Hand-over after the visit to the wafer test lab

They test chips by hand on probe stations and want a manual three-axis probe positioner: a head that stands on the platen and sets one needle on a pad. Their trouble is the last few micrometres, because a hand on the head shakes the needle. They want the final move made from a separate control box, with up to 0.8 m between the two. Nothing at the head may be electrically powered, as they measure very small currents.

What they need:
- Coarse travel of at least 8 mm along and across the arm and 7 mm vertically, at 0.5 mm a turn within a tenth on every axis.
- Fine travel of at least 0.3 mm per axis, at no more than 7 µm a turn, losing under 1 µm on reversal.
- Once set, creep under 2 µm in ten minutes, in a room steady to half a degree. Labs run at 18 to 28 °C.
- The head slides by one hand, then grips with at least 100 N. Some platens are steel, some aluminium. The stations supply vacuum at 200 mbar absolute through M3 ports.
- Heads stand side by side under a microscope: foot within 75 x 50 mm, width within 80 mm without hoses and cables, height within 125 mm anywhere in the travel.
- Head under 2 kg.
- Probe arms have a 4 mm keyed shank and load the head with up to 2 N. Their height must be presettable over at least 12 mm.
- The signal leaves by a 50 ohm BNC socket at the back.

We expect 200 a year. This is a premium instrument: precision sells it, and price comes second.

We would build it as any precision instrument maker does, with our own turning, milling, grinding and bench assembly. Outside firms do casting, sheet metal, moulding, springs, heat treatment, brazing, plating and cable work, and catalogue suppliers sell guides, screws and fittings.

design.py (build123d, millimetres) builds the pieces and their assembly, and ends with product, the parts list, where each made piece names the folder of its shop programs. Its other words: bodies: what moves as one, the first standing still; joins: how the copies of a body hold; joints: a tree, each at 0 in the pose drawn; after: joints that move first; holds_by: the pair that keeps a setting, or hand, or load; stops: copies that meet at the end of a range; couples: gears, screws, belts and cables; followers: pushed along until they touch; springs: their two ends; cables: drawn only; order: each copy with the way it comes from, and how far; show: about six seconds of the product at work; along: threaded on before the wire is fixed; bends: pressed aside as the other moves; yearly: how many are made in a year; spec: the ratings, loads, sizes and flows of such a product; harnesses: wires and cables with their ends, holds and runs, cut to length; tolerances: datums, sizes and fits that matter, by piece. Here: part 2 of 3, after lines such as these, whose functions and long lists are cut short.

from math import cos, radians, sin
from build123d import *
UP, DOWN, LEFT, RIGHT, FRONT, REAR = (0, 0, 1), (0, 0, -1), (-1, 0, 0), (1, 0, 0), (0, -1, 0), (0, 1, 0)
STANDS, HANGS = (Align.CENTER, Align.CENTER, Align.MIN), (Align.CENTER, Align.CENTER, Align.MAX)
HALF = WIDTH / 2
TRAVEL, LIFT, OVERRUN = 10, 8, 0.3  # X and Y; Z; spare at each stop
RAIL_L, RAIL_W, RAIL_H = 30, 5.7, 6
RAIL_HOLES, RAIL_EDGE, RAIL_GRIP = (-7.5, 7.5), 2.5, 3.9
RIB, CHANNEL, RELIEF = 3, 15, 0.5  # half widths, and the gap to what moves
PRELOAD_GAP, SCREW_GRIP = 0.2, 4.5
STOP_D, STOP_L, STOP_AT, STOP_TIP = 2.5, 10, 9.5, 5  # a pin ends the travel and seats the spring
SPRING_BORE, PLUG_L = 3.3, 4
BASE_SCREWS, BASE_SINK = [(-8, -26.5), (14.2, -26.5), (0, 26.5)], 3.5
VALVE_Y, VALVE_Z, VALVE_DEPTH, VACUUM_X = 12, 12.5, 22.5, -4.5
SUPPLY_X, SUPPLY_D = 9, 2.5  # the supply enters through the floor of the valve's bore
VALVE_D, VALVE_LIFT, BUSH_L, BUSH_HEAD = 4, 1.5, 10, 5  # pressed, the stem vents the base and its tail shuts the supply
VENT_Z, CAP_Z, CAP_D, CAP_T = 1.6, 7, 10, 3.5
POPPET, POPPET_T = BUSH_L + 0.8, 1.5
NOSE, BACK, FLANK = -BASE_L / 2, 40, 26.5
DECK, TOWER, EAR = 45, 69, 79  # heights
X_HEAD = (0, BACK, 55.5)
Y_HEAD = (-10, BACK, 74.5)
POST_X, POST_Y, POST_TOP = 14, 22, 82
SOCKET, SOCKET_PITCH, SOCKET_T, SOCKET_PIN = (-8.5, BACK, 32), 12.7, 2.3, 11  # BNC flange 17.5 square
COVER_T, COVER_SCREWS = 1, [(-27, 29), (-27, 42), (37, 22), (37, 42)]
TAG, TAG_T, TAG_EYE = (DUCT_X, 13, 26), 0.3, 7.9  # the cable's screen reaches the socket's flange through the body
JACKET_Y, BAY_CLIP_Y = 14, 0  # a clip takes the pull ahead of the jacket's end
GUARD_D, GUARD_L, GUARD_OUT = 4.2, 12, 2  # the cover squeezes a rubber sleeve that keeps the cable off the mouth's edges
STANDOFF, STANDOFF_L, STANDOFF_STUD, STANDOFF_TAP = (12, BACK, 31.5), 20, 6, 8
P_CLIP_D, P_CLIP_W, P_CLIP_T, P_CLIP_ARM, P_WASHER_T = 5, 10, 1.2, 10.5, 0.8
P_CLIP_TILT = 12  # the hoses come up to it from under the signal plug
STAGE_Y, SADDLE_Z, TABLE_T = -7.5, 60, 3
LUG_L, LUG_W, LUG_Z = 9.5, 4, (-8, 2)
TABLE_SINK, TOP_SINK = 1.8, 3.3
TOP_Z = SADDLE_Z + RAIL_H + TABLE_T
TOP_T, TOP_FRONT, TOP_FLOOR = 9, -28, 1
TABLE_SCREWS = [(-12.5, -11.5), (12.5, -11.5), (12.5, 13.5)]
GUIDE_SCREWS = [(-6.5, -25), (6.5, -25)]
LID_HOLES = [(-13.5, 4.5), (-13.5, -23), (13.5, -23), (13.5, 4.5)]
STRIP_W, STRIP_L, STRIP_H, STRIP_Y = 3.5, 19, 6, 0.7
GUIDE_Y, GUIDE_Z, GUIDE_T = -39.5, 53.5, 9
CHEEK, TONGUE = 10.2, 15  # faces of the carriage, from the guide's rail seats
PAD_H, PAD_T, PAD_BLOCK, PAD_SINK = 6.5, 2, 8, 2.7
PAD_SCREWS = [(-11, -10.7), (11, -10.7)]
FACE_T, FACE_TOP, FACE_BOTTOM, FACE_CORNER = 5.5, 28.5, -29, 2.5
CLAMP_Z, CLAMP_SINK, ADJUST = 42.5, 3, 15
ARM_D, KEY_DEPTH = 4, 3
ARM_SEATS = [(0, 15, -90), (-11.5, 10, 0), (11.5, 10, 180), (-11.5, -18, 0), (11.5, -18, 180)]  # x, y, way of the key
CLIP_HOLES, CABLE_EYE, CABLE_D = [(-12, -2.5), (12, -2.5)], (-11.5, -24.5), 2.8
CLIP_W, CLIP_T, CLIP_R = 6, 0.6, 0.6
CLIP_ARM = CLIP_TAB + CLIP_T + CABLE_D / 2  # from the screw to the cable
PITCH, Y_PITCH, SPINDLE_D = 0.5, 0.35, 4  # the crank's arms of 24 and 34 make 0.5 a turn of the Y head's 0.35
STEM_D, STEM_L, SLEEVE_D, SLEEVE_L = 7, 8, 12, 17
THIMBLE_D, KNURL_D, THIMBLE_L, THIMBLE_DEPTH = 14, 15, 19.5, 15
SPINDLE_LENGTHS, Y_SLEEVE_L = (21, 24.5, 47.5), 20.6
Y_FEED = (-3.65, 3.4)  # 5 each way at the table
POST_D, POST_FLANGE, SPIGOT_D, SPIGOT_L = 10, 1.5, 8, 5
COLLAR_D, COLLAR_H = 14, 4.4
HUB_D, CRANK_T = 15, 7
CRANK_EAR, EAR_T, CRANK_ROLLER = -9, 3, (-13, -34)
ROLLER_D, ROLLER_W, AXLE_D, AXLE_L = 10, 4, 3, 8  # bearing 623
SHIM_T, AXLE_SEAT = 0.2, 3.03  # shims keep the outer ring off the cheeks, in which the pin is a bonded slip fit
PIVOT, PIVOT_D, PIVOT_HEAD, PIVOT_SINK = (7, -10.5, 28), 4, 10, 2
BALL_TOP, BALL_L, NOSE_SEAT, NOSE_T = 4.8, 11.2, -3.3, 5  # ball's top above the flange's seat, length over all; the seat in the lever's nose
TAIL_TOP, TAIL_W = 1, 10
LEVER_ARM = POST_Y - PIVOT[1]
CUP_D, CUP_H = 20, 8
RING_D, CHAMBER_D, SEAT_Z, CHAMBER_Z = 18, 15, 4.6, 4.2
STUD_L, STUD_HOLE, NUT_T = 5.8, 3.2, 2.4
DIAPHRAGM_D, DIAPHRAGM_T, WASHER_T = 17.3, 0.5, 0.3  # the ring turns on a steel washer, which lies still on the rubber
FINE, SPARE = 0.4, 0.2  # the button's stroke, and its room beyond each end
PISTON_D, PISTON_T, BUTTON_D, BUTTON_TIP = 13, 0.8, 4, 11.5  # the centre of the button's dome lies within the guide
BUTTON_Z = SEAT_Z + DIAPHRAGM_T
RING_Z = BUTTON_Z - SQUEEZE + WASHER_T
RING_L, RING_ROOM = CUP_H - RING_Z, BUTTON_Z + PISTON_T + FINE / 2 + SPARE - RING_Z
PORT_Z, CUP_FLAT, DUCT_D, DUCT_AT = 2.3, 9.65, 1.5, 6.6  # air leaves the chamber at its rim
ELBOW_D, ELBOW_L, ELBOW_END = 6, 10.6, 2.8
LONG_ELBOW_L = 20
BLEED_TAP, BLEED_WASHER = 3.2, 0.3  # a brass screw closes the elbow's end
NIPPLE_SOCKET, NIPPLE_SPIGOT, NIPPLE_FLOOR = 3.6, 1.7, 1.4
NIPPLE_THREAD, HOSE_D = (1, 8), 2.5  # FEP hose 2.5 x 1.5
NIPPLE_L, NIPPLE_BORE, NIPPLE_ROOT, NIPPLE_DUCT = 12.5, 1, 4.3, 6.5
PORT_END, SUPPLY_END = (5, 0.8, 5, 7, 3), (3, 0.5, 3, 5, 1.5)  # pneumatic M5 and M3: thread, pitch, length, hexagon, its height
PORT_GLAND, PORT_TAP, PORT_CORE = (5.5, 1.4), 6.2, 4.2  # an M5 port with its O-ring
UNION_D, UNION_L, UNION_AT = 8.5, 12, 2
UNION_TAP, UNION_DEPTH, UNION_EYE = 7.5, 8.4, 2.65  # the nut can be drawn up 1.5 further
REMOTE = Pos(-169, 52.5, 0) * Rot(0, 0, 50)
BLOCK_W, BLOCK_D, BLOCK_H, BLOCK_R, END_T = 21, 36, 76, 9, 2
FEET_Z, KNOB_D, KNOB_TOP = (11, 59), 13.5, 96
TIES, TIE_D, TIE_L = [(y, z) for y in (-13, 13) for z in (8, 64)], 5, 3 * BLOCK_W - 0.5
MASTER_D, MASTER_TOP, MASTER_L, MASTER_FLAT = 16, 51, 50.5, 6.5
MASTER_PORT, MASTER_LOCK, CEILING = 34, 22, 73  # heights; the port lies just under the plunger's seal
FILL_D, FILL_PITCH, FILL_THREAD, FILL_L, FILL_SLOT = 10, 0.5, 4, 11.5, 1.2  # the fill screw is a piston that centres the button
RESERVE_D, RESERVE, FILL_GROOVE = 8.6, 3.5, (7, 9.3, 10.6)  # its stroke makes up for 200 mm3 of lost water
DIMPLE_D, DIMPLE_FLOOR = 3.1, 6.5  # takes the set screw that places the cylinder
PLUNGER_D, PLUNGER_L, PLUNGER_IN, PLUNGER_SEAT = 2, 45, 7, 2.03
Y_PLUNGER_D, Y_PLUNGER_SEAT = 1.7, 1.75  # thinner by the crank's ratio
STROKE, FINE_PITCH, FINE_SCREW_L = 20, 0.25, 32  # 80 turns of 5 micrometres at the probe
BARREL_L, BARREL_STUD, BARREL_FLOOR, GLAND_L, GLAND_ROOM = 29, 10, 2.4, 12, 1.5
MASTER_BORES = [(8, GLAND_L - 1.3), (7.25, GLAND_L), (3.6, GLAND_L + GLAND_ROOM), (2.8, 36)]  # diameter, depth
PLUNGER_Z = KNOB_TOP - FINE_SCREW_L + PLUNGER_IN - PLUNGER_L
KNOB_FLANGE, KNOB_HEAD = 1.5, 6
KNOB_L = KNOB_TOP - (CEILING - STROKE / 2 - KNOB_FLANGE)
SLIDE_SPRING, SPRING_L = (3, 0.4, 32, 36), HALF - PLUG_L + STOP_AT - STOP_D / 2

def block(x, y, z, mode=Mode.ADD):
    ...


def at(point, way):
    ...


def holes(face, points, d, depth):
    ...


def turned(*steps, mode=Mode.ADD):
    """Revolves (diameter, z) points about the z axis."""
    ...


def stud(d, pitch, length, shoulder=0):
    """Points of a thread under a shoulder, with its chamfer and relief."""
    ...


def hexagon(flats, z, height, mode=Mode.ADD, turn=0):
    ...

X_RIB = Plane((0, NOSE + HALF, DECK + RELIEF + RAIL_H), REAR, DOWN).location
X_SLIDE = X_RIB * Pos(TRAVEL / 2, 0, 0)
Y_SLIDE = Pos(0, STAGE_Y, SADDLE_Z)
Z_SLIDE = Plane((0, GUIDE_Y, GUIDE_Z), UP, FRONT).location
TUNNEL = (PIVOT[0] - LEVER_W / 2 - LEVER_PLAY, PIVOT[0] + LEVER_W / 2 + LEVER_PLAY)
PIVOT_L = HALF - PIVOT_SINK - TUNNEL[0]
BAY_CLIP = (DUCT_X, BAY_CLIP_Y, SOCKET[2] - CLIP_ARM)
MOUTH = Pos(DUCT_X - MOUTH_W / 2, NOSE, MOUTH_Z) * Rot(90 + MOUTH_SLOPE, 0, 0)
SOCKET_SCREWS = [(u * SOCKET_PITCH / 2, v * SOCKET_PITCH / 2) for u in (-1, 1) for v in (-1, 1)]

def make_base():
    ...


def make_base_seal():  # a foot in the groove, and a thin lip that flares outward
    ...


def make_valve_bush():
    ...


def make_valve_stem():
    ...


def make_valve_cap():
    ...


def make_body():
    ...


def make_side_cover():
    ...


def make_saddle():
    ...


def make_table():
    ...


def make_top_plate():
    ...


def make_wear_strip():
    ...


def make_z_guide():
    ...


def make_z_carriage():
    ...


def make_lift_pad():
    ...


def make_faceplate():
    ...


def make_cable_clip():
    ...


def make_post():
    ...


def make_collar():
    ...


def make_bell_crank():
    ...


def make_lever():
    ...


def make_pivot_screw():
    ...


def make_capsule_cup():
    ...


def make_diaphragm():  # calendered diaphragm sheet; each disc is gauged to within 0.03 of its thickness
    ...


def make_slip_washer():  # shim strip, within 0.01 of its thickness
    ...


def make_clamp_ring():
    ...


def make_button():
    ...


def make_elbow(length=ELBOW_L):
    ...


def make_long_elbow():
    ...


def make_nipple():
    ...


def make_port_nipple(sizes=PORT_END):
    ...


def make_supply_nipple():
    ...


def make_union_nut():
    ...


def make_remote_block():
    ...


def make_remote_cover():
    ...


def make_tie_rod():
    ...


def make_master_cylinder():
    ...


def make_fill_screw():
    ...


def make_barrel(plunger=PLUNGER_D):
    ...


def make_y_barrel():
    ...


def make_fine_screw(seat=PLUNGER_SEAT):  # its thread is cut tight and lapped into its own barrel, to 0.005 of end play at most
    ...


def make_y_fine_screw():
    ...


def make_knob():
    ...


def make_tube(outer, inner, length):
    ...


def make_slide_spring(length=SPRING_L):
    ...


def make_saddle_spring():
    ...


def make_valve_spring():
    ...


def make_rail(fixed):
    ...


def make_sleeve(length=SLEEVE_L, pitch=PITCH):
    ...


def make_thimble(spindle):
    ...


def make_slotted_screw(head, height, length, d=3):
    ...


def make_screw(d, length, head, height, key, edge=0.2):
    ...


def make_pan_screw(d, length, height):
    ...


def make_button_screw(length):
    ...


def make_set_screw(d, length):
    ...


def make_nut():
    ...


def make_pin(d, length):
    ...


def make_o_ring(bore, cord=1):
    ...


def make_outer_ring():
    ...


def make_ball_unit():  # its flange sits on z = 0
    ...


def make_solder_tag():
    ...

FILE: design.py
def make_standoff():
    with BuildPart() as standoff:
        hexagon(7, 0, STANDOFF_L)
        turned(*stud(4, 0.7, STANDOFF_STUD))
        holes(UP, [(0, 0, STANDOFF_L)], 4, STANDOFF_TAP)
    return standoff.part


def make_hose_clip():  # closed by its screw
    loop = P_CLIP_D / 2 + P_CLIP_T
    with BuildPart() as clip:
        block((0, P_CLIP_ARM), (-P_CLIP_W / 2, P_CLIP_W / 2), (0, 2 * P_CLIP_T))
        Cylinder(P_CLIP_W / 2, 2 * P_CLIP_T, align=STANDS)
        Hole(2.2)
        with Locations(at((P_CLIP_ARM, 0, loop), REAR)):
            Cylinder(loop, P_CLIP_W)
            Hole(P_CLIP_D / 2)
    return clip.part


def make_foot():
    with BuildPart() as foot:
        turned((6.7, -2), (8, 0))
    return foot.part


def make_socket():
    with BuildPart() as socket:
        with BuildSketch():
            RectangleRounded(17.5, 17.5, 2)
        extrude(amount=SOCKET_T)
        turned((2, -SOCKET_PIN), (2, -5), (7.8, -5), (7.8, 0), (9.6, 0), (9.6, 17))
        with Locations(at((0, 0, 13), RIGHT)):
            Cylinder(1, 11.2)
        holes(UP, [(0, 0, 17)], 8.3, 5)
        holes(DOWN, SOCKET_SCREWS, 2.8, SOCKET_T)
    return socket.part


def make_cable_plug():
    with BuildPart() as plug:
        turned((3.6, 0), (3.6, 7), (6, 7), (6, 16))
        holes(UP, [(0, 0, 16)], 3.8, 4)
    return plug.part


# Places
def outer_rails(slide):
    return [slide * Rot(0, 0, turn) * Pos(0, -CHANNEL, 0) for turn in (0, 180)]


def inner_rails(slide):
    return [slide * Rot(0, 0, turn) * Pos(0, -RIB, RAIL_H) * FLIP for turn in (0, 180)]


def on_rails(rails, z):
    return [rail * Pos(x, RAIL_EDGE, z) for rail in rails for x in RAIL_HOLES]


def capsule_place(point, droop):
    """Faces the rear, with its port to the left and so many degrees down."""
    return Plane(point, (-cos(radians(droop)), 0, -sin(radians(droop))), REAR).location


def xyz(place, *point):
    return [round(v, 3) for v in (place * Pos(*point or (0, 0, 0))).position]


def way(place, sign=1):
    return [round(sign * v, 4) for v in place.z_axis.direction]


FLIP, SIDEWAYS = Rot(180, 0, 0), Rot(0, 90, 0)
CHANNELS, RIBS = [X_SLIDE, Y_SLIDE, Z_SLIDE], [X_RIB, Y_SLIDE, Z_SLIDE]
FIXED_RAILS = inner_rails(X_RIB) + outer_rails(Y_SLIDE) + outer_rails(Z_SLIDE)
MOVING_RAILS = outer_rails(X_SLIDE) + inner_rails(Y_SLIDE) + inner_rails(Z_SLIDE)
PRELOADS = [slide * at((x, side * HALF, RAIL_H / 2), (0, side, 0)) for slide, side in zip(CHANNELS, (-1, -1, 1)) for x in RAIL_HOLES]
SPRINGS = [slide * at((PLUG_L - HALF, 0, RAIL_H / 2), RIGHT) for slide in RIBS]
TOP = Pos(0, STAGE_Y, TOP_Z)
PAD = Pos(0, GUIDE_Y, GUIDE_Z - HALF - PAD_H)
FACE = Plane((0, GUIDE_Y - TONGUE, CLAMP_Z), RIGHT, FRONT).location
CLIPS = [FACE * Pos(*CLIP_HOLES[0], FACE_T), Plane(BAY_CLIP, REAR, LEFT).location]
CRANK, LEVER = Pos(POST_X, POST_Y, TOWER + POST_FLANGE), Pos(*PIVOT)
COLLAR = Pos(POST_X, POST_Y, POST_TOP - COLLAR_H) * Rot(0, 0, -20)
ROLLERS = [CRANK * Pos(*CRANK_ROLLER, CRANK_T / 2)]
BALL = LEVER * Pos(0, -LEVER_ARM, NOSE_SEAT)
CAPSULES = [capsule_place((0, STAGE_Y + HALF + LUG_L, X_HEAD[2]), 12),
            capsule_place((Y_HEAD[0], POST_Y + CRANK_EAR, Y_HEAD[2]), 18), Pos(POST_X, POST_Y, PIVOT[2] + TAIL_TOP)]
SLEEVES = [Plane(X_HEAD, UP, REAR).location, Plane(Y_HEAD, UP, REAR).location, Plane((POST_X, POST_Y, POST_TOP), FRONT, UP).location]
THIMBLES = [c * Pos(0, 0, BUTTON_TIP + length) for c, length in zip(CAPSULES, SPINDLE_LENGTHS)]
ELBOWS = [c * Pos(CUP_FLAT, 0, PORT_Z) * SIDEWAYS * Rot(0, 0, turn) for c, turn in zip(CAPSULES, (225, 220, 45))]
BLEEDS = [e * Pos(0, 0, length) for e, length in zip(ELBOWS, (LONG_ELBOW_L, ELBOW_L, ELBOW_L))]
BRANCHES = [e * Pos(NIPPLE_FLOOR + NIPPLE_SPIGOT, 0, -ELBOW_END) * SIDEWAYS for e in BLEEDS]
VALVE = Plane((-HALF, VALVE_Y, VALVE_Z), REAR, LEFT).location
STACK = REMOTE * Plane.YZ.location
MASTERS = [REMOTE * Pos(x, 0, 0) * Rot(0, 0, 90) for x in (-BLOCK_W, 0, BLOCK_W)]
GLAND, FINE_SCREW = Pos(0, 0, MASTER_TOP - GLAND_L - GLAND_ROOM / 2), Pos(0, 0, KNOB_TOP - FINE_SCREW_L)
LOOSE_END = Pos(85.5, 41.5, UNION_D / 2) * Rot(0, 0, 128) * SIDEWAYS  # goes into an M3 port of the station's vacuum manifold
PORTS = [m * Pos(MASTER_FLAT, 0, MASTER_PORT) * SIDEWAYS for m in MASTERS] + [at((SUPPLY_X, -NOSE, VALVE_Z), REAR)]
NIPPLES = BRANCHES + [p * Pos(0, 0, PORT_END[-1]) for p in PORTS] + [LOOSE_END]
HOSE_ENDS = [place * Pos(0, 0, UNION_AT + UNION_L) for place in NIPPLES]  # where the hoses leave their nuts
EARTH = Plane(TAG, REAR, LEFT).location
HOSE_CLIP = Plane(STANDOFF, DOWN, REAR).location * Pos(0, 0, STANDOFF_L) * Rot(0, 0, -P_CLIP_TILT)
HOSE_EYE = HOSE_CLIP * at((P_CLIP_ARM, 0, P_CLIP_T + P_CLIP_D / 2), FRONT)
NEAR, FAR = Pos(-11, 128, 9) * Rot(0, 0, 100) * SIDEWAYS, Pos(-245, 150, 3) * Rot(0, 0, -48) * SIDEWAYS  # ends of the hoses' sleeve
CABLE_END = Pos(32, -112, 3) * Rot(0, 0, -130) * SIDEWAYS

if __name__ == "__main__":
    fixed_rail, moving_rail, sleeve = make_rail(True), make_rail(False), make_sleeve()
    cup, diaphragm, ring, button = make_capsule_cup(), make_diaphragm(), make_clamp_ring(), make_button()
    elbow, nipple, union, remote_block, tie_rod = make_elbow(), make_nipple(), make_union_nut(), make_remote_block(), make_tie_rod()
    m2x8, m3x8, grub = make_screw(2, 8, 3.8, 2, 1.5), make_screw(3, 8, 5.5, 3, 2.5), make_set_screw(2.5, 4)
    assembly = Compound(children=[
        Location() * make_base(),  # Base-1
        Location() * make_base_seal(),  # Base seal-1
        *[at((x, y, BASE_SINK), DOWN) * make_screw(3, 20, 5.5, 3, 2.5) for x, y in BASE_SCREWS],  # Base screw
        VALVE * make_valve_bush(),  # Valve bush-1
        VALVE * make_valve_stem(),  # Valve stem-1
        VALVE * Pos(0, 0, CAP_Z) * make_valve_cap(),  # Valve cap-1
        VALVE * Pos(0, 0, -(BUSH_L + POPPET) / 2) * make_o_ring(3.5),  # Valve seal-1
        VALVE * Pos(0, 0, -VALVE_DEPTH) * make_valve_spring(),  # Valve spring-1
        Location() * make_body(),  # Body-1
        Plane.YZ.offset(-HALF - COVER_T).location * make_side_cover(),  # Side cover-1
        *[at((-HALF - COVER_T, y, z), LEFT) * make_pan_screw(2, 4, 1.6) for y, z in COVER_SCREWS],  # Cover screw
        at(SOCKET, REAR) * make_socket(),  # Signal socket-1
        *[at(SOCKET, REAR) * Pos(*p, SOCKET_T) * make_pan_screw(2.5, 6, 2.1) for p in SOCKET_SCREWS],  # Socket screw
        EARTH * make_solder_tag(),  # Solder tag-1
        EARTH * Pos(0, 0, TAG_T) * make_pan_screw(2, 3, 1.6),  # Tag screw-1
        Y_SLIDE * make_saddle(),  # Saddle-1
        Y_SLIDE * make_table(),  # Table-1
        Z_SLIDE * make_z_guide(),  # Z guide-1
        Z_SLIDE * make_z_carriage(),  # Z carriage-1
        *[place * fixed_rail for place in FIXED_RAILS],  # Fixed rail
        *[place * moving_rail for place in MOVING_RAILS],  # Moving rail
        *[place * m2x8 for place in on_rails(FIXED_RAILS, RAIL_GRIP)],  # Rail screw
        *[place * FLIP * m3x8 for place in on_rails(MOVING_RAILS[:2] + MOVING_RAILS[4:], -SCREW_GRIP)],  # Carriage screw
        *[place * FLIP * make_button_screw(5) for place in on_rails(MOVING_RAILS[2:4], TABLE_SINK - TABLE_T)],  # Table screw
        *[place * make_set_screw(2, HALF - CHANNEL) for place in PRELOADS],  # Preload screw
        *[slide * Pos(STOP_AT, 0, STOP_TIP - STOP_L) * make_pin(STOP_D, STOP_L) for slide in CHANNELS],  # Stop pin
        SPRINGS[0] * make_saddle_spring(),  # Saddle spring-1
        *[place * make_slide_spring() for place in SPRINGS[1:]],  # Slide spring
        *[place * Pos(0, 0, -PLUG_L) * FLIP * make_set_screw(4, PLUG_L) for place in SPRINGS],  # Spring screw
        TOP * make_top_plate(),  # Top plate-1
        TOP * Pos(POST_X + CRANK_ROLLER[0] + ROLLER_D / 2, STRIP_Y, TOP_FLOOR) * make_wear_strip(),  # Wear strip-1
        *[TOP * Pos(*p, TOP_T - TOP_SINK) * m2x8 for p in TABLE_SCREWS],  # Top screw
        *[TOP * Pos(*p, TOP_T - TOP_SINK) * make_screw(2, 10, 3.8, 2, 1.5) for p in GUIDE_SCREWS],  # Guide screw
        *[TOP * Pos(*p, TOP_T + 1) * grub for p in LID_HOLES[:3]],  # Top stud
        PAD * make_lift_pad(),  # Lift pad-1
        *[PAD * Pos(*p, PAD_SINK) * FLIP * m2x8 for p in PAD_SCREWS],  # Pad screw
        FACE * make_faceplate(),  # Faceplate-1
        FACE * Pos(0, 0, FACE_T - CLAMP_SINK) * m3x8,  # Clamp screw-1
        *[FACE * Pos(x, y, FACE_T / 2) * Rot(0, 0, turn) * at((-ARM_D / 2 - 4, 0, 0), LEFT) * grub for x, y, turn in ARM_SEATS],  # Arm screw
        *[place * make_cable_clip() for place in CLIPS],  # Cable clip
        *[place * Pos(0, 0, CLIP_T) * Rot(0, 0, -40) * make_slotted_screw(6, 1.8, 5) for place in CLIPS],  # Clip screw
        MOUTH * Pos(0, 0, GUARD_OUT - GUARD_L) * make_tube(GUARD_D, CABLE_D, GUARD_L),  # Cable sleeve-1
        CABLE_END * make_cable_plug(),  # Cable plug-1
        COLLAR * Pos(0, 0, TOWER + COLLAR_H - POST_TOP) * make_post(),  # Post-1
        COLLAR * make_collar(),  # Collar-1
        COLLAR * Pos(STEM_D / 2 + 4, 0, COLLAR_H / 2) * SIDEWAYS * grub,  # Collar screw-1
        CRANK * make_bell_crank(),  # Bell crank-1
        LEVER * make_lever(),  # Lever-1
        BALL * make_ball_unit(),  # Ball unit-1
        at((HALF - PIVOT_SINK, *PIVOT[1:]), RIGHT) * make_pivot_screw(),  # Pivot screw-1
        *[r * Pos(0, 0, -ROLLER_W / 2) * make_tube(5.2, AXLE_D, ROLLER_W) for r in ROLLERS],  # Roller inner ring
        *[r * Pos(0, 0, -ROLLER_W / 2) * make_outer_ring() for r in ROLLERS],  # Roller outer ring
        *[r * Pos(0, 0, z) * make_tube(6, AXLE_D + 0.05, SHIM_T) for r in ROLLERS for z in (-ROLLER_W / 2 - SHIM_T, ROLLER_W / 2)],  # Roller shim
        *[r * Pos(0, 0, -CRANK_T / 2) * make_pin(AXLE_D, AXLE_L) for r in ROLLERS],  # Roller pin
        SLEEVES[0] * sleeve,  # Micrometer sleeve-1
        THIMBLES[0] * make_thimble(SPINDLE_LENGTHS[0]),  # Micrometer thimble-1
        SLEEVES[1] * make_sleeve(Y_SLEEVE_L, Y_PITCH),  # Y micrometer sleeve-1
        THIMBLES[1] * make_thimble(SPINDLE_LENGTHS[1]),  # Y micrometer thimble-1
        SLEEVES[2] * sleeve,  # Upright sleeve-1
        THIMBLES[2] * make_thimble(SPINDLE_LENGTHS[2]),  # Upright thimble-1
        *[t * Pos(0, 0, THIMBLE_L) * Rot(0, 0, 35) * make_slotted_screw(8.5, 1.5, 3) for t in THIMBLES],  # Thimble screw
        *[c * cup for c in CAPSULES],  # Capsule cup
        *[c * Pos(0, 0, SEAT_Z) * diaphragm for c in CAPSULES],  # Diaphragm
        *[c * Pos(0, 0, RING_Z - WASHER_T) * make_slip_washer() for c in CAPSULES],  # Slip washer
        *[c * Pos(0, 0, BUTTON_Z) * button for c in CAPSULES],  # Button
        *[c * Pos(0, 0, RING_Z) * ring for c in CAPSULES],  # Clamp ring
        *[c * Pos(0, 0, -EAR_T - NUT_T) * make_nut() for c in CAPSULES],  # Capsule nut
        ELBOWS[0] * make_long_elbow(),  # Long elbow-1
        *[place * elbow for place in ELBOWS[1:]],  # Elbow
        *[place * make_tube(5, 2.2, BLEED_WASHER) for place in BLEEDS],  # Bleed washer
        *[place * Pos(0, 0, BLEED_WASHER) * make_slotted_screw(6, 1.2, 2.5, 2) for place in BLEEDS],  # Bleed screw
        *[place * nipple for place in BRANCHES],  # Nipple
        *[place * make_port_nipple() for place in NIPPLES[3:7]],  # Port nipple
        *[place * Pos(0, 0, -PORT_GLAND[1] / 2) * make_o_ring(3.8) for place in PORTS],  # Port seal
        LOOSE_END * make_supply_nipple(),  # Supply nipple-1
        LOOSE_END * Pos(0, 0, -SUPPLY_END[-1]) * FLIP * make_tube(4.8, 2.5, 0.4),  # Supply gasket-1
        *[place * Pos(0, 0, UNION_AT) * union for place in NIPPLES],  # Union nut
        HOSE_CLIP * Pos(0, 0, -STANDOFF_L) * make_standoff(),  # Standoff-1
        HOSE_CLIP * make_hose_clip(),  # Hose clip-1
        HOSE_CLIP * Pos(0, 0, 2 * P_CLIP_T) * make_tube(9, 4.3, P_WASHER_T),  # Hose clip washer-1
        HOSE_CLIP * Pos(0, 0, 2 * P_CLIP_T + P_WASHER_T) * make_pan_screw(4, 10, 3.1),  # Hose clip screw-1
        *[STACK * Pos(0, 0, (n - 1.5) * BLOCK_W) * remote_block for n in range(3)],  # Remote block
        *[STACK * Pos(0, 0, z) * make_remote_cover() for z in (-1.5 * BLOCK_W - END_T, 1.5 * BLOCK_W)],  # Remote cover
        *[STACK * Pos(*p, 0) * tie_rod for p in TIES],  # Tie rod
        *[STACK * at((*p, s * (1.5 * BLOCK_W + END_T)), (0, 0, s)) * make_button_screw(8) for s in (-1, 1) for p in TIES],  # Remote screw
        *[REMOTE * at((x, -BLOCK_D / 2, z), REAR) * make_foot() for x in (-BLOCK_W, BLOCK_W) for z in FEET_Z],  # Foot
        *[m * Pos(0, 0, MASTER_TOP) * make_master_cylinder() for m in MASTERS],  # Master cylinder
        *[m * Pos(0, 0, MASTER_TOP - MASTER_L) * make_fill_screw() for m in MASTERS],  # Fill screw
        *[m * Pos(0, 0, MASTER_TOP - MASTER_L + sum(FILL_GROOVE[1:]) / 2) * make_o_ring(FILL_GROOVE[0]) for m in MASTERS],  # Fill seal
        *[m * GLAND * make_o_ring(PLUNGER_D) for m in MASTERS[::2]],  # Plunger seal
        *[m * Pos(0, 0, MASTER_TOP) * make_barrel() for m in MASTERS[::2]],  # Barrel
        *[m * FINE_SCREW * make_fine_screw() for m in MASTERS[::2]],  # Fine screw
        *[m * Pos(0, 0, PLUNGER_Z) * make_pin(PLUNGER_D, PLUNGER_L) for m in MASTERS[::2]],  # Plunger
        MASTERS[1] * GLAND * make_o_ring(1.6, 1.2),  # Y plunger seal-1
        MASTERS[1] * Pos(0, 0, MASTER_TOP) * make_y_barrel(),  # Y barrel-1
        MASTERS[1] * FINE_SCREW * make_y_fine_screw(),  # Y fine screw-1
        MASTERS[1] * Pos(0, 0, PLUNGER_Z) * make_pin(Y_PLUNGER_D, PLUNGER_L),  # Y plunger-1
        *[m * Pos(0, 0, KNOB_TOP - KNOB_L) * make_knob() for m in MASTERS],  # Knob
        *[m * Pos(6.5, 0, KNOB_TOP - KNOB_HEAD / 2) * SIDEWAYS * grub for m in MASTERS],  # Knob screw
        *[at((x - STEM_D / 2 - 4, y - STEM_L / 2, z), LEFT) * make_set_screw(3, 4) for x, y, z in (X_HEAD, Y_HEAD)],  # Stem screw
        *[m * Pos(DIMPLE_FLOOR + 8, 0, MASTER_LOCK) * SIDEWAYS * make_set_screw(3, 8) for m in MASTERS],  # Master screw
    ])


def made(material, finish, *names):
    return {name: {"folder": name.lower().replace(" ", "_"), "material": material, "finish": finish} for name in names}


def thread(male, d, pitch, start, end):
    """Start and end are points, or heights on the piece's own axis."""
    start, end = (p if isinstance(p, tuple) else (0, 0, p) for p in (start, end))
    return {"male": male, "d": d, "pitch": pitch, "from": start, "to": end}


def of_axis(name, n):
    """X and Z have copies of one piece, Y a piece of its own."""
    return [f"{name}-1", f"Y {name.lower()}-1", f"{name}-2"][n - 1]


def copies(name, first, last=None):
    return [f"{name}-{n}" for n in range(first, (last or first) + 1)]


def put(names, side=None, travel=30):
    return {"put": [names] if isinstance(names, str) else names} | ({"from": side, "travel": travel} if side else {})


def group(name, first, *steps):
    return {"group": name, "steps": [put(first), *steps]}


def capsule(n):
    names = "Capsule cup", "Diaphragm", "Slip washer", "Clamp ring", "Capsule nut", "Bleed washer", "Bleed screw", "Nipple", "Union nut"
    return [f"{name}-{n}" for name in names]


def roller_steps(n, side):
    return [put([f"Roller inner ring-{n}", f"Roller outer ring-{n}"], FRONT), put(copies("Roller shim", 2 * n - 1, 2 * n), FRONT), put(f"Roller pin-{n}", side)]


def rail_steps(n, side):
    return [*[put([f"Fixed rail-{k}", f"Moving rail-{k}"], side) for k in (2 * n - 1, 2 * n)], put(copies("Rail screw", 4 * n - 3, 4 * n), side)]


def hose_end(n, **words):
    return {"on": f"Union nut-{n}", "by": "fitting", "at": xyz(HOSE_ENDS[n - 1]), "out": way(HOSE_ENDS[n - 1]), **words}


def in_clip(n, along=0):
    return xyz(CLIPS[n - 1], along, -CLIP_ARM, CABLE_D / 2)


def stretch(start, points, end):
    """The places of a hose from one hold up to the next, each with its heading."""
    chain = [start.position, *map(Vector, points), end.position]
    legs = [(b - a) / (b - a).length ** 2 for a, b in zip(chain, chain[1:])]
    return [[xyz(start), way(start)], *[[p, [round(v, 3) for v in (a + b).normalized()]] for p, a, b in zip(points, legs, legs[1:])]]


def water(n, a):
    """The column from button n through elbow, hose and port to its plunger."""
    carrier, elbow, port = CARRIERS[n - 1], ELBOWS[n - 1], HOSE_ENDS[n + 2] * FLIP
    hose = (stretch(HOSE_ENDS[n - 1], WATER_TAILS[n - 1], HOSE_EYE) + stretch(HOSE_EYE, HOSE_LOOP[1:], NEAR)
            + stretch(NEAR, SHEATH[1:], FAR) + stretch(FAR, REMOTE_TAILS[n - 1][1:], port))
    return [[f"{a} button", xyz(CAPSULES[n - 1], 0, 0, BUTTON_Z), way(elbow)], [carrier, xyz(elbow, 0, 0, 5), way(elbow)],
            [carrier, xyz(NIPPLES[n - 1], 0, 0, -2.5), way(elbow)], [carrier, xyz(NIPPLES[n - 1], 0, 0, NIPPLE_L - 1), way(NIPPLES[n - 1])],
            *[[carrier, *place] for place in hose[:3]], *[["frame", *place] for place in hose[3:]],
            ["frame", xyz(port), way(port)], [f"{a} knob", xyz(MASTERS[n - 1], 0, 0, PLUNGER_Z), DOWN]]


STEEL, TOUGH_STEEL, STAINLESS, BRASS, NICKEL = "steel C45", "alloy steel 42CrMo4", "stainless steel 303", "brass C360", "nickel"
BRAZED = "stainless steel 304"
GUIDE = {"bought": "crossed roller guide 6 x 12 x 30 with cage and end screws", "material": "bearing steel 100Cr6", "finish": "blackened steel", "grams": 7}
HEAD = {"bought": "micrometer head 13 mm, 0.5 mm a turn, stem 7", "material": "hardened steel", "finish": "satin chrome", "grams": 15}
LONG_HEAD = HEAD | {"bought": "micrometer head 13 mm, 0.5 mm a turn, stem 7, long spindle"}
Y_MICROMETER = HEAD | {"bought": "micrometer head 9 mm, 0.35 mm a turn, stem 7"}
GROUND_PIN = {"material": "stainless steel", "finish": "stainless steel"}
DOWEL = {"material": "hardened steel, 60 HRC", "finish": "ground steel"}
PIECES = {
    **made(STEEL, NICKEL, "Base", "Body", "Saddle", "Table", "Top plate", "Z guide", "Z carriage", "Faceplate"),
    **made(TOUGH_STEEL, "phosphated steel", "Bell crank", "Lever"),
    **made(STEEL, "blackened steel", "Collar"),
    **made("stainless steel 420", "ground steel", "Wear strip", "Lift pad", "Button"),
    **made(STAINLESS, "stainless steel", "Post", "Pivot screw", "Master cylinder", "Fine screw", "Y fine screw", "Valve stem", "Tie rod",
           "Port nipple", "Supply nipple"),
    **made(BRAZED, "stainless steel", "Capsule cup", "Elbow", "Long elbow", "Nipple"),
    **made(BRASS, NICKEL, "Clamp ring", "Union nut", "Valve bush", "Valve cap", "Fill screw"),
    **made(BRASS, "brass", "Barrel", "Y barrel"),
    **made(BRASS, "satin chrome", "Knob"),
    **made("stainless steel 304", "stainless steel", "Side cover", "Cable clip", "Slip washer"),
    **made("aluminium 6061-T6", NICKEL, "Remote block", "Remote cover"),
    **made("spring steel", "spring steel", "Saddle spring", "Slide spring", "Valve spring"),
    **made("rubber EPDM", "black rubber", "Diaphragm"),
    **made("rubber NBR", "black rubber", "Base seal"),
    "Fixed rail": GUIDE, "Moving rail": GUIDE,
    "Micrometer sleeve": HEAD, "Micrometer thimble": HEAD, "Upright sleeve": LONG_HEAD, "Upright thimble": LONG_HEAD,
    "Y micrometer sleeve": Y_MICROMETER, "Y micrometer thimble": Y_MICROMETER,
    "Thimble screw": {"bought": "slotted screw with large head M3 x 3", "material": "steel", "finish": "blackened steel", "grams": 0.7},  # comes fitted in its head
    "Clip screw": {"bought": "slotted pan head screw M3 x 5, DIN 85", "material": "stainless steel", "finish": "stainless steel", "grams": 0.6},
    "Clamp screw": {"bought": "ISO4762 M3x8", "finish": "stainless steel"},
    "Bleed screw": {"bought": "slotted screw with large head M2 x 2.5, DIN 921, brass", "material": "brass", "finish": "brass", "grams": 0.3},
    "Bleed washer": {"bought": "plastic washer M2, 2.2 x 5 x 0.3, nylon", "material": "nylon", "finish": "white plastic", "grams": 0.01},
    "Supply gasket": {"bought": "captive gasket for M3 fittings, 2.5 x 4.8 x 0.4", "material": "silicone", "finish": "white plastic", "grams": 0.01},
    "Solder tag": {"bought": "solder tag M2, straight", "material": "brass, tinned", "finish": "tinned", "grams": 0.06},
    "Roller shim": {"bought": "shim ring 3 x 6 x 0.2, steel, DIN 988", "material": "steel strip, cold rolled", "finish": "steel", "grams": 0.03},
    "Plunger": GROUND_PIN | {"bought": "ground and lapped stainless pin 2 x 45", "grams": 1.1},
    "Y plunger": GROUND_PIN | {"bought": "ground and lapped stainless pin 1.7 x 45", "grams": 0.8},
    "Foot": {"bought": "FOOT 8x2", "finish": "#c4ba88 plastic"},
    "Stop pin": DOWEL | {"bought": "hardened dowel pin 2.5 m6 x 10, steel, ISO 8734", "grams": 0.38},
    "Roller pin": DOWEL | {"bought": "hardened dowel pin 3 m6 x 8, steel, ISO 8734", "grams": 0.44},
    "Ball unit": {"bought": "ball transfer unit, ball 8, body 12.6, flange 17", "material": "steel", "finish": "steel", "grams": 7},
    "Signal socket": {"bought": "BNC panel socket 50 ohm, flange 17.5 square", "material": "brass", "finish": NICKEL, "grams": 12},
    "Cable plug": {"bought": "SMB coaxial crimp plug 50 ohm", "material": "brass", "finish": "gold", "grams": 2},
    "Cable sleeve": {"bought": "neoprene cable sleeve, bore 2.5, wall 0.75, 12 long", "material": "rubber CR", "finish": "black rubber", "grams": 0.13},
    "Hose clip": {"bought": "nylon P-clip 5 mm, 10 wide, M4, natural", "material": "PA6", "finish": "white plastic", "grams": 0.6},
    "Standoff": {"bought": "male-female hexagon standoff M4 x 20 + 6, 7 across flats, brass", "material": "brass", "finish": NICKEL, "grams": 7},
    **{name: {"bought": size} for name, size in {  # cap screws class 12.9, O-rings NBR 70
        "Base screw": "ISO4762 M3x20", "Rail screw": "ISO4762 M2x8", "Top screw": "ISO4762 M2x8", "Pad screw": "ISO4762 M2x8",
        "Guide screw": "ISO4762 M2x10", "Carriage screw": "ISO4762 M3x8", "Table screw": "ISO7380 M3x5", "Tag screw": "ISO7045 M2x3",
        "Cover screw": "ISO7045 M2x4", "Socket screw": "ISO7045 M2.5x6", "Remote screw": "ISO7380 M3x8", "Capsule nut": "ISO4032 M3",
        "Hose clip screw": "ISO7045 M4x10", "Hose clip washer": "ISO7089 M4",
        "Preload screw": "ISO4026 M2x2.5", "Spring screw": "ISO4026 M4x4", "Stem screw": "ISO4026 M3x4", "Master screw": "ISO4026 M3x8",
        "Top stud": "ISO4026 M2.5x4", "Arm screw": "ISO4026 M2.5x4", "Collar screw": "ISO4026 M2.5x4", "Knob screw": "ISO4026 M2.5x4",
        "Roller inner ring": "BEARING 623", "Roller outer ring": "BEARING 623",
        "Valve seal": "ORING 3.5x1", "Plunger seal": "ORING 2x1", "Y plunger seal": "ORING 1.6x1.2",
        "Port seal": "ORING 3.8x1", "Fill seal": "ORING 7x1"}.items()},
}
HEADS = [("Micrometer", PITCH, SLEEVE_L), ("Y micrometer", Y_PITCH, Y_SLEEVE_L), ("Upright", PITCH, SLEEVE_L)]
THREADS = {
    "Moving rail": [thread(False, 3, 0.5, (x, RAIL_EDGE, 0), (x, RAIL_EDGE, RAIL_GRIP)) for x in RAIL_HOLES],
    **{f"{name} sleeve": [thread(False, SPINDLE_D, pitch, length, 5)] for name, pitch, length in HEADS},
    **{f"{name} thimble": [thread(True, SPINDLE_D, pitch, THIMBLE_DEPTH, -10), thread(False, 3, 0.5, THIMBLE_L, THIMBLE_L - 4)] for name, pitch, _ in HEADS},
    "Thimble screw": [thread(True, 3, 0.5, 0, -3)],
    "Clip screw": [thread(True, 3, 0.5, 0, -5)],
    "Standoff": [thread(True, 4, 0.7, 0, -STANDOFF_STUD), thread(False, 4, 0.7, STANDOFF_L, STANDOFF_L - STANDOFF_TAP)],
    "Bleed screw": [thread(True, 2, 0.4, 0, -2.5)],
    "Base": [thread(False, 8, 0.75, (-HALF, VALVE_Y, VALVE_Z), (BUSH_L + 1.5 - HALF, VALVE_Y, VALVE_Z)),
             thread(False, *PORT_END[:2], (SUPPLY_X, -NOSE, VALVE_Z), (SUPPLY_X, -NOSE - PORT_TAP, VALVE_Z))],
    "Valve bush": [thread(True, 8, 0.75, 0, -BUSH_L)],
    "Valve stem": [thread(True, 3, 0.5, CAP_Z, CAP_Z + CAP_T)],
    "Valve cap": [thread(False, 3, 0.5, 0, CAP_T)],
    "Body": [thread(False, 3, 0.5, (TUNNEL[0], *PIVOT[1:]), (TUNNEL[0] - STUD_L - 1, *PIVOT[1:]))],
    "Pivot screw": [thread(True, 3, 0.5, -PIVOT_L, -PIVOT_L - STUD_L)],
    "Capsule cup": [thread(True, 3, 0.5, 0, -STUD_L), thread(False, RING_D, 0.5, CUP_H, SEAT_Z)],
    "Clamp ring": [thread(True, RING_D, 0.5, RING_L, 0)],
    **{name: [thread(False, 2, 0.4, length, length - BLEED_TAP)] for name, length in (("Elbow", ELBOW_L), ("Long elbow", LONG_ELBOW_L))},
    "Nipple": [thread(True, 5, 0.5, *NIPPLE_THREAD)],
    **{name: [thread(True, 5, 0.5, *NIPPLE_THREAD), thread(True, d, pitch, -height, -height - length)]
       for name, (d, pitch, length, _, height) in (("Port nipple", PORT_END), ("Supply nipple", SUPPLY_END))},
    "Union nut": [thread(False, 5, 0.5, 0, UNION_TAP)],
    "Master cylinder": [thread(False, 8, 0.75, 0, -MASTER_BORES[0][1]), thread(False, FILL_D, FILL_PITCH, -MASTER_L, FILL_THREAD + RESERVE - MASTER_L),
                        thread(False, *PORT_END[:2], *[(MASTER_FLAT - depth, 0, MASTER_PORT - MASTER_TOP) for depth in (0, PORT_TAP)])],
    "Fill screw": [thread(True, FILL_D, FILL_PITCH, 0, FILL_THREAD)],
    **{name: [thread(True, 8, 0.75, 0, -BARREL_STUD), thread(False, 6, FINE_PITCH, BARREL_L, BARREL_FLOOR)] for name in ("Barrel", "Y barrel")},
    **{name: [thread(True, 6, FINE_PITCH, 6, 0)] for name in ("Fine screw", "Y fine screw")},
}
AXES = list(enumerate("xyz", 1))
CARRIERS, ELBOW_COPIES = ["saddle", "crank", "lever"], ["Long elbow-1", "Elbow-1", "Elbow-2"]

SPINDLES = [f"{name} thimble-1" for name, _, _ in HEADS]
FEEDS = [[360 * mm / pitch for mm in feed] for feed, (_, pitch, _) in zip(((0, TRAVEL), Y_FEED, (-LIFT / 2, LIFT / 2)), HEADS)]  # degrees
KNOB_TURN = 360 * STROKE / 2 / FINE_PITCH  # degrees each way
STROKES = [FINE * (d / PLUNGER_D) ** 2 for d in (PLUNGER_D, Y_PLUNGER_D, PLUNGER_D)]  # of the buttons
BAR = 1.5  # the water reaches 1.2 with the Y spring fully pressed
LOCKED = {  # threads that anaerobic adhesive locks and seals, and what each copy is screwed to
    "Valve bush": ["Base-1"], "Valve cap": ["Valve stem-1"], "Pivot screw": ["Body-1"], "Capsule nut": copies("Capsule cup", 1, 3),
    "Barrel": ["Master cylinder-1", "Master cylinder-3"], "Y barrel": ["Master cylinder-2"],
    "Spring screw": ["Body-1", "Table-1", "Z carriage-1"], "Preload screw": ["Saddle-1"] * 4 + ["Z guide-1"] * 2, "Top stud": ["Top plate-1"] * 3}
SIGNAL_AMPS, HOSE = 0.5, {"kind": "white FEP hose 2.5x1.5", "d": HOSE_D}
# Free lengths of cable and hose, each with the points along which the fitter leads it
CABLE_IN_DUCT = 28, (-15, -13, 31)
CABLE_LOOP = 72, (-19, -40, 15), (-29, -50, 14), (-28, -58, 24)  # slack for the three slides and the faceplate together
CABLE_TAIL = 122, (10, -62, 35), (27, -61, 36), (42, -64, 31), (50, -73, 21), (50, -86, 10), (42, -100, 4)
VACUUM_HOSE = 104, (11, 67, 10), (25, 81, 5), (47, 81, 3), (64, 68, 4)
HEAD_TAILS = [(130, (-32, 42, 22), (-46, 49, 8), (-46, 68, 3), (-28, 77, 8), (-8, 69, 14)),  # slack for each capsule's travel
              (110, (-22, 44, 47), (-26, 60, 36), (-28, 74, 24), (-19, 76, 13), (-5, 68, 15)),
              (130, (38, 44, 7), (42, 60, 2), (32, 76, 2), (14, 86, 2), (-2, 84, 5), (-5, 71, 14))]
HOSE_LOOP = 122, (38, 69, 21), (45, 79, 15), (33, 98, 5), (22, 102, 4), (-5, 116, 8)
SHEATH = 678, (-24, 202, 5), (-50, 294, 4), (-79, 344, 3), (-143, 394, 2), (-206, 401, 2), (-267, 367, 2), (-289, 286, 3), (-276, 212, 3)
REMOTE_TAILS = [(117, (-230, 123, 7), (-227, 101, 16), (-223, 81, 26)),  # what is left of each hose's 1050
                (140, (-223, 139, 9), (-209, 138, 22), (-200, 126, 44), (-202, 103, 48), (-200, 85, 40)),
                (115, (-235, 131, 3), (-228, 108, 10), (-214, 96, 23), (-195, 93, 32))]
WATER_TAILS = [[(-27, 44, 26), (-33, 48, 19), (-45, 63, 5), (-42, 75, 1), (-21, 80, 6), (-11, 74, 11)],
               [(-27, 46, 45), (-33, 55, 37), (-33, 68, 21), (-16, 71, 13), (-6, 68, 15)],
               [(34, 55, 5), (32, 69, 2), (23, 84, 1), (5, 91, 3), (-5, 86, 8), (-7, 75, 14)]]

product = {
    "name": "Manual probe micropositioner with hydraulic remote",
    "yearly": 200,
    "pieces": {name: entry | ({"threads": THREADS[name]} if name in THREADS else {}) for name, entry in PIECES.items()},
    "bodies": {
        "frame": ["Base-1"],
        "saddle": ["Saddle-1", "Long elbow-1", *capsule(1), *copies("Moving rail", 1, 2), *copies("Fixed rail", 3, 4), *copies("Rail screw", 5, 8),
                   *copies("Carriage screw", 1, 4), *copies("Preload screw", 1, 4), *copies("Stop pin", 1, 2)],
        "table": ["Table-1", "Top plate-1", "Wear strip-1", "Z guide-1", "Stop pin-3", "Spring screw-2", "Slide spring-1", *copies("Moving rail", 3, 4),
                  *copies("Fixed rail", 5, 6), *copies("Rail screw", 9, 12), *copies("Table screw", 1, 4), *copies("Preload screw", 5, 6),
                  *copies("Top screw", 1, 3), *copies("Guide screw", 1, 2), *copies("Top stud", 1, 3)],
        "carriage": ["Z carriage-1", "Lift pad-1", "Spring screw-3", "Slide spring-2", *copies("Moving rail", 5, 6), *copies("Carriage screw", 5, 8),
                     *copies("Pad screw", 1, 2)],
        "faceplate": ["Faceplate-1", "Cable clip-1", "Clip screw-1", *copies("Arm screw", 1, 5)],
        "clamp": ["Clamp screw-1"],
        "crank": ["Bell crank-1", "Elbow-1", "Roller pin-1", "Roller inner ring-1", *copies("Roller shim", 1, 2), *capsule(2)],
        "lever": ["Lever-1", "Elbow-2", "Ball unit-1", *capsule(3)],
        "crank roller": ["Roller outer ring-1"],
        "valve": ["Valve stem-1", "Valve seal-1", "Valve cap-1"],
        **{f"{a} thimble": [SPINDLES[n - 1], f"Thimble screw-{n}"] for n, a in AXES},
        **{f"{a} button": [f"Button-{n}"] for n, a in AXES},
        **{f"{a} knob": [f"Knob-{n}", f"Knob screw-{n}", of_axis("Fine screw", n), of_axis("Plunger", n)] for n, a in AXES},
    },
    "joins": [["Post-1", "Body-1", "press"], ["Wear strip-1", "Top plate-1", "glue"], ["Base seal-1", "Base-1", "glue"],
              ["Stop pin-1", "Saddle-1", "press"], ["Stop pin-2", "Saddle-1", "press"], ["Stop pin-3", "Z guide-1", "press"],
              ["Roller pin-1", "Bell crank-1", "glue"], ["Ball unit-1", "Lever-1", "glue"],
              ["Roller inner ring-1", "Roller pin-1", "press"],
              *[[ELBOW_COPIES[n - 1], f"{name}-{n}", "braze"] for name in ("Capsule cup", "Nipple") for n, a in AXES],
              *[[of_axis("Plunger", n), of_axis("Fine screw", n), "glue"] for n, a in AXES],  # it sets in a jig that holds both in line
              *[[f"Foot-{n}", f"Remote block-{k}", "glue"] for n, k in enumerate((1, 1, 3, 3), 1)],
              *[[f"{name}-{n}", host, "glue"] for name, hosts in LOCKED.items() for n, host in enumerate(hosts, 1)]],  # thread locker that a tool undoes
    "joints": [
        # Inward each head ends on its own sleeve; outward it can be backed further, off its button
        *[{"name": f"{a} coarse", "type": "screw", "on": "frame", "moves": f"{a} thimble", "at": xyz(SLEEVES[n - 1]), "axis": way(SLEEVES[n - 1], -1),
           "pitch": HEADS[n - 1][1], "range": FEEDS[n - 1]} for n, a in AXES],
        {"name": "reach", "type": "slide", "on": "frame", "moves": "saddle", "at": xyz(X_SLIDE), "axis": FRONT, "range": [-OVERRUN, TRAVEL + OVERRUN]},
        {"name": "side", "type": "slide", "on": "saddle", "moves": "table", "at": xyz(Y_SLIDE), "axis": RIGHT, "range": [-TRAVEL / 2 - OVERRUN, TRAVEL / 2 + OVERRUN]},
        {"name": "lift", "type": "slide", "on": "table", "moves": "carriage", "at": xyz(Z_SLIDE), "axis": UP, "range": [-LIFT / 2 - OVERRUN, LIFT / 2 + OVERRUN]},
        # Crank and lever have no stops of their own: these are the angles at the stops of their slides
        {"name": "crank", "type": "hinge", "on": "frame", "moves": "crank", "at": xyz(CRANK), "axis": UP, "range": [-9.3, 8.7]},
        {"name": "lever", "type": "hinge", "on": "frame", "moves": "lever", "at": PIVOT, "axis": LEFT, "range": [-7.7, 7.6]},
        *[{"name": f"{body} roller", "type": "hinge", "on": body, "moves": f"{body} roller", "at": xyz(r), "axis": way(r)} for body, r in zip(CARRIERS[1:], ROLLERS)],
        # Half a turn frees the faceplate; turned further, the screw comes right out
        {"name": "clamp", "type": "screw", "on": "carriage", "moves": "clamp", "at": xyz(FACE), "axis": FRONT, "pitch": 0.5, "range": [0, 180]},
        {"name": "height", "type": "slide", "on": "carriage", "moves": "faceplate", "at": xyz(FACE), "axis": UP, "range": [-ADJUST / 2, ADJUST / 2],
         "after": {"clamp": 180}, "holds_by": ["Clamp screw-1", "Faceplate-1"]},
        {"name": "vent", "type": "slide", "on": "frame", "moves": "valve", "at": xyz(VALVE), "axis": RIGHT, "range": [0, VALVE_LIFT]},
        *[{"name": f"{a} fine", "type": "screw", "on": "frame", "moves": f"{a} knob", "at": xyz(MASTERS[n - 1], 0, 0, CEILING), "axis": DOWN,
           "pitch": FINE_PITCH, "range": [-KNOB_TURN, KNOB_TURN]} for n, a in AXES],
        # The stroke that the water gives; the button has 0.2 more room at each end
        *[{"name": f"{a} capsule", "type": "slide", "on": CARRIERS[n - 1], "moves": f"{a} button", "at": xyz(CAPSULES[n - 1], 0, 0, CUP_H),
           "axis": way(CAPSULES[n - 1]), "range": [-STROKES[n - 1] / 2, STROKES[n - 1] / 2]} for n, a in AXES],
    ],
    "stops": [*[{"joint": "reach", "at": end, "between": ["Stop pin-1", "Body-1"]} for end in (-OVERRUN, TRAVEL + OVERRUN)],
              *[{"joint": "side", "at": s * (TRAVEL / 2 + OVERRUN), "between": ["Stop pin-2", "Table-1"]} for s in (-1, 1)],
              *[{"joint": "lift", "at": s * (LIFT / 2 + OVERRUN), "between": ["Stop pin-3", "Z carriage-1"]} for s in (-1, 1)],
              *[{"joint": "height", "at": s * ADJUST / 2, "between": ["Clamp screw-1", "Faceplate-1"]} for s in (-1, 1)],
              *[{"joint": f"{a} coarse", "at": FEEDS[n - 1][1], "between": [SPINDLES[n - 1], f"{HEADS[n - 1][0]} sleeve-1"]} for n, a in AXES],
              {"joint": "vent", "at": VALVE_LIFT, "between": ["Valve stem-1", "Base-1"]},
              *[{"joint": f"{a} fine", "at": KNOB_TURN, "between": [f"Knob-{n}", of_axis("Barrel", n)]} for n, a in AXES],
              *[{"joint": f"{a} fine", "at": -KNOB_TURN, "between": [f"Knob-{n}", f"Remote block-{n}"]} for n, a in AXES]],
    "followers": [{"joint": "reach", "between": ["Button-1", SPINDLES[0]], "toward": -1},
                  {"joint": "crank", "between": ["Button-2", SPINDLES[1]], "toward": -1},
                  {"joint": "side", "between": ["Wear strip-1", "Roller outer ring-1"], "toward": -1},
                  {"joint": "lever", "between": ["Button-3", SPINDLES[2]], "toward": -1},
                  {"joint": "lift", "between": ["Lift pad-1", "Ball unit-1"], "toward": -1}],
    # No cable pulls: the plunger pushes distilled water against a diaphragm of 14 mm effective diameter
    "couples": [{"follows": f"{a} capsule", "drive": f"{a} fine", "ratio": STROKES[n - 1] / 2 / KNOB_TURN, "cable": True} for n, a in AXES],
    "bends": [[f"Diaphragm-{n}", f"Button-{n}"] for n, a in AXES],
    "springs": [{"copy": "Saddle spring-1", "from": ["frame", xyz(SPRINGS[0])], "to": ["saddle", xyz(SPRINGS[0], 0, 0, SPRING_L + TRAVEL / 2)]},
                {"copy": "Slide spring-1", "from": ["table", xyz(SPRINGS[1])], "to": ["saddle", xyz(SPRINGS[1], 0, 0, SPRING_L)]},
                {"copy": "Slide spring-2", "from": ["carriage", xyz(SPRINGS[2])], "to": ["table", xyz(SPRINGS[2], 0, 0, SPRING_L)]},
                {"copy": "Valve spring-1", "from": ["frame", xyz(VALVE, 0, 0, -VALVE_DEPTH)], "to": ["valve", xyz(VALVE, 0, 0, -POPPET - POPPET_T)]}],
    "harnesses": [
        # The plug is crimped on and the sleeve slid on at the bench. Past the jacket's end go the cable's own core and its braid, twisted and sleeved
        {"name": "Signal", "after": "Cable sleeve-1",
         "ends": {"pin": {"on": "Signal socket-1", "by": "solder", "at": xyz(at(SOCKET, REAR), 0, 0, -SOCKET_PIN), "out": FRONT},
                  "tag": {"on": "Solder tag-1", "by": "solder", "at": xyz(EARTH, TAG_EYE, 0, TAG_T), "out": UP},
                  "jacket": {"by": "strip", "at": in_clip(2, JACKET_Y - BAY_CLIP_Y), "along": FRONT},
                  "arm": {"on": "Cable plug-1", "drawn": "Cable plug-1", "by": "SMB", "at": xyz(CABLE_END), "out": way(CABLE_END, -1)}},
         "holds": {"bay clip": {"by": "Cable clip-2", "at": in_clip(2), "along": FRONT, "after": "Clip screw-2"},
                   "mouth": {"by": "Cable sleeve-1", "at": xyz(MOUTH, 0, 0, GUARD_OUT - GUARD_L / 2), "along": way(MOUTH)},
                   "face clip": {"by": "Cable clip-1", "at": in_clip(1), "along": RIGHT, "after": "Clip screw-1"}},
         "runs": [["pin", 16, "jacket"], ["tag", 10, "jacket"], {"via": ["jacket", JACKET_Y - BAY_CLIP_Y, "bay clip", *CABLE_IN_DUCT, "mouth"], "dressed": True},
                  ["mouth", *CABLE_LOOP, "face clip", *CABLE_TAIL, "arm"]],
         "wires": [["SIGNAL", "pin.1", "jacket.1", "AWG26 white", SIGNAL_AMPS], ["SCREEN", "tag.1", "jacket.2", "AWG20 PTFE black", SIGNAL_AMPS]],
         "cables": [{"kind": "RG174 coax", "d": CABLE_D, "from": "jacket", "to": "arm",
                     "cores": [["SIGNAL", "1", "1", "white AWG26", SIGNAL_AMPS], ["SCREEN", "2", "2", "black AWG20", SIGNAL_AMPS]]}]},
        # Sleeve and nuts are threaded on first; each hose end is pushed on its barb, and its nut drawn up. The clip keeps a pull off the capsules
        {"name": "Hydraulics", "after": "Union nut-1",
         "ends": {f"{a} {name}": hose_end(n + k, keyed=f"marked {a.upper()}") for n, a in AXES for name, k in (("capsule", 0), ("master", 3))},
         "holds": {"clip": {"by": "Hose clip-1", "at": xyz(HOSE_EYE), "along": way(HOSE_EYE), "after": "Hose clip screw-1"},
                   "near": {"at": xyz(NEAR), "along": way(NEAR)}, "far": {"at": xyz(FAR), "along": way(FAR)}},
         "runs": [*[[f"{a} capsule", *HEAD_TAILS[n - 1], "clip"] for n, a in AXES], ["clip", *HOSE_LOOP, "near"],
                  {"via": ["near", *SHEATH, "far"], "cover": "white sleeve"}, *[["far", *REMOTE_TAILS[n - 1], f"{a} master"] for n, a in AXES]],
         "cables": [HOSE | {"from": f"{a} capsule", "to": f"{a} master"} for n, a in AXES]},
        {"name": "Vacuum", "after": "Union nut-7", "ends": {"base": hose_end(7), "supply": hose_end(8)},
         "runs": [["base", *VACUUM_HOSE, "supply"]], "cables": [HOSE | {"from": "base", "to": "supply"}]}],
    "cables": [{"d": NIPPLE_BORE, "finish": "clear", "through": water(n, a)} for n, a in AXES],  # the water, from diaphragm to plunger
    # Pivots, lift pad, buttons and fine threads take PFPE grease with PTFE; only the O-rings take silicone grease.
    # The top plate is squared to the X slide with an indicator on its strip.
    # Last, each circuit is evacuated at its bleed screw, flooded from the fill screw's bore and closed; that screw then centres the button
    "order": [
        *[group(f"{a} cup", f"Capsule cup-{n}", put(ELBOW_COPIES[n - 1], way(ELBOWS[n - 1])), put(f"Nipple-{n}", way(BRANCHES[n - 1]))) for n, a in AXES],
        *[group(f"{a} capsule", f"@{a} cup", *[put(f"{name}-{n}", way(CAPSULES[n - 1])) for name in ("Diaphragm", "Slip washer", "Button", "Clamp ring")],
                *[put(f"{name}-{n}", way(ELBOWS[n - 1])) for name in ("Bleed washer", "Bleed screw")]) for n, a in AXES],
        group("lever", "Lever-1", put("Ball unit-1", UP), put("@z capsule", UP), put("Capsule nut-3", DOWN)),
        group("crank", "Bell crank-1", *roller_steps(1, UP), put("@y capsule", DOWN), put("Capsule nut-2", FRONT)),
        *[group(f"port {n}", f"Port nipple-{n}", put(f"Port seal-{n}", way(place, -1))) for n, place in enumerate(PORTS, 1)],
        group("valve", "Valve stem-1", put("Valve seal-1", LEFT), put("Valve bush-1", LEFT), put("Valve cap-1", LEFT)),
        group("base", "Base-1", put("Base seal-1", DOWN), put("Valve spring-1", LEFT), put("@valve", LEFT), put("@port 4", REAR)),
        group("z slide", "Z guide-1", put("Stop pin-3", FRONT), *rail_steps(3, FRONT), put("Z carriage-1", FRONT),
              put(copies("Carriage screw", 5, 8), FRONT), put(copies("Preload screw", 5, 6), LEFT), put("Slide spring-2", DOWN),
              put("Spring screw-3", DOWN), put("Lift pad-1", DOWN), put(copies("Pad screw", 1, 2), DOWN)),
        group("saddle", "Saddle-1", put("Stop pin-1", DOWN), put("Stop pin-2", UP)),
        *[group(f"{a} screw", of_axis("Fine screw", n), put(of_axis("Plunger", n), DOWN)) for n, a in AXES],
        *[group(f"{a} filler", f"Fill screw-{n}", put(f"Fill seal-{n}", UP)) for n, a in AXES],
        *[group(f"{a} master", f"Master cylinder-{n}", put(of_axis("Plunger seal", n), UP), put(of_axis("Barrel", n), UP), put(f"@{a} screw", UP, 60),
                put(f"Knob-{n}", UP, 40), put(f"Knob screw-{n}", way(NIPPLES[3])), put(f"@{a} filler", DOWN)) for n, a in AXES],
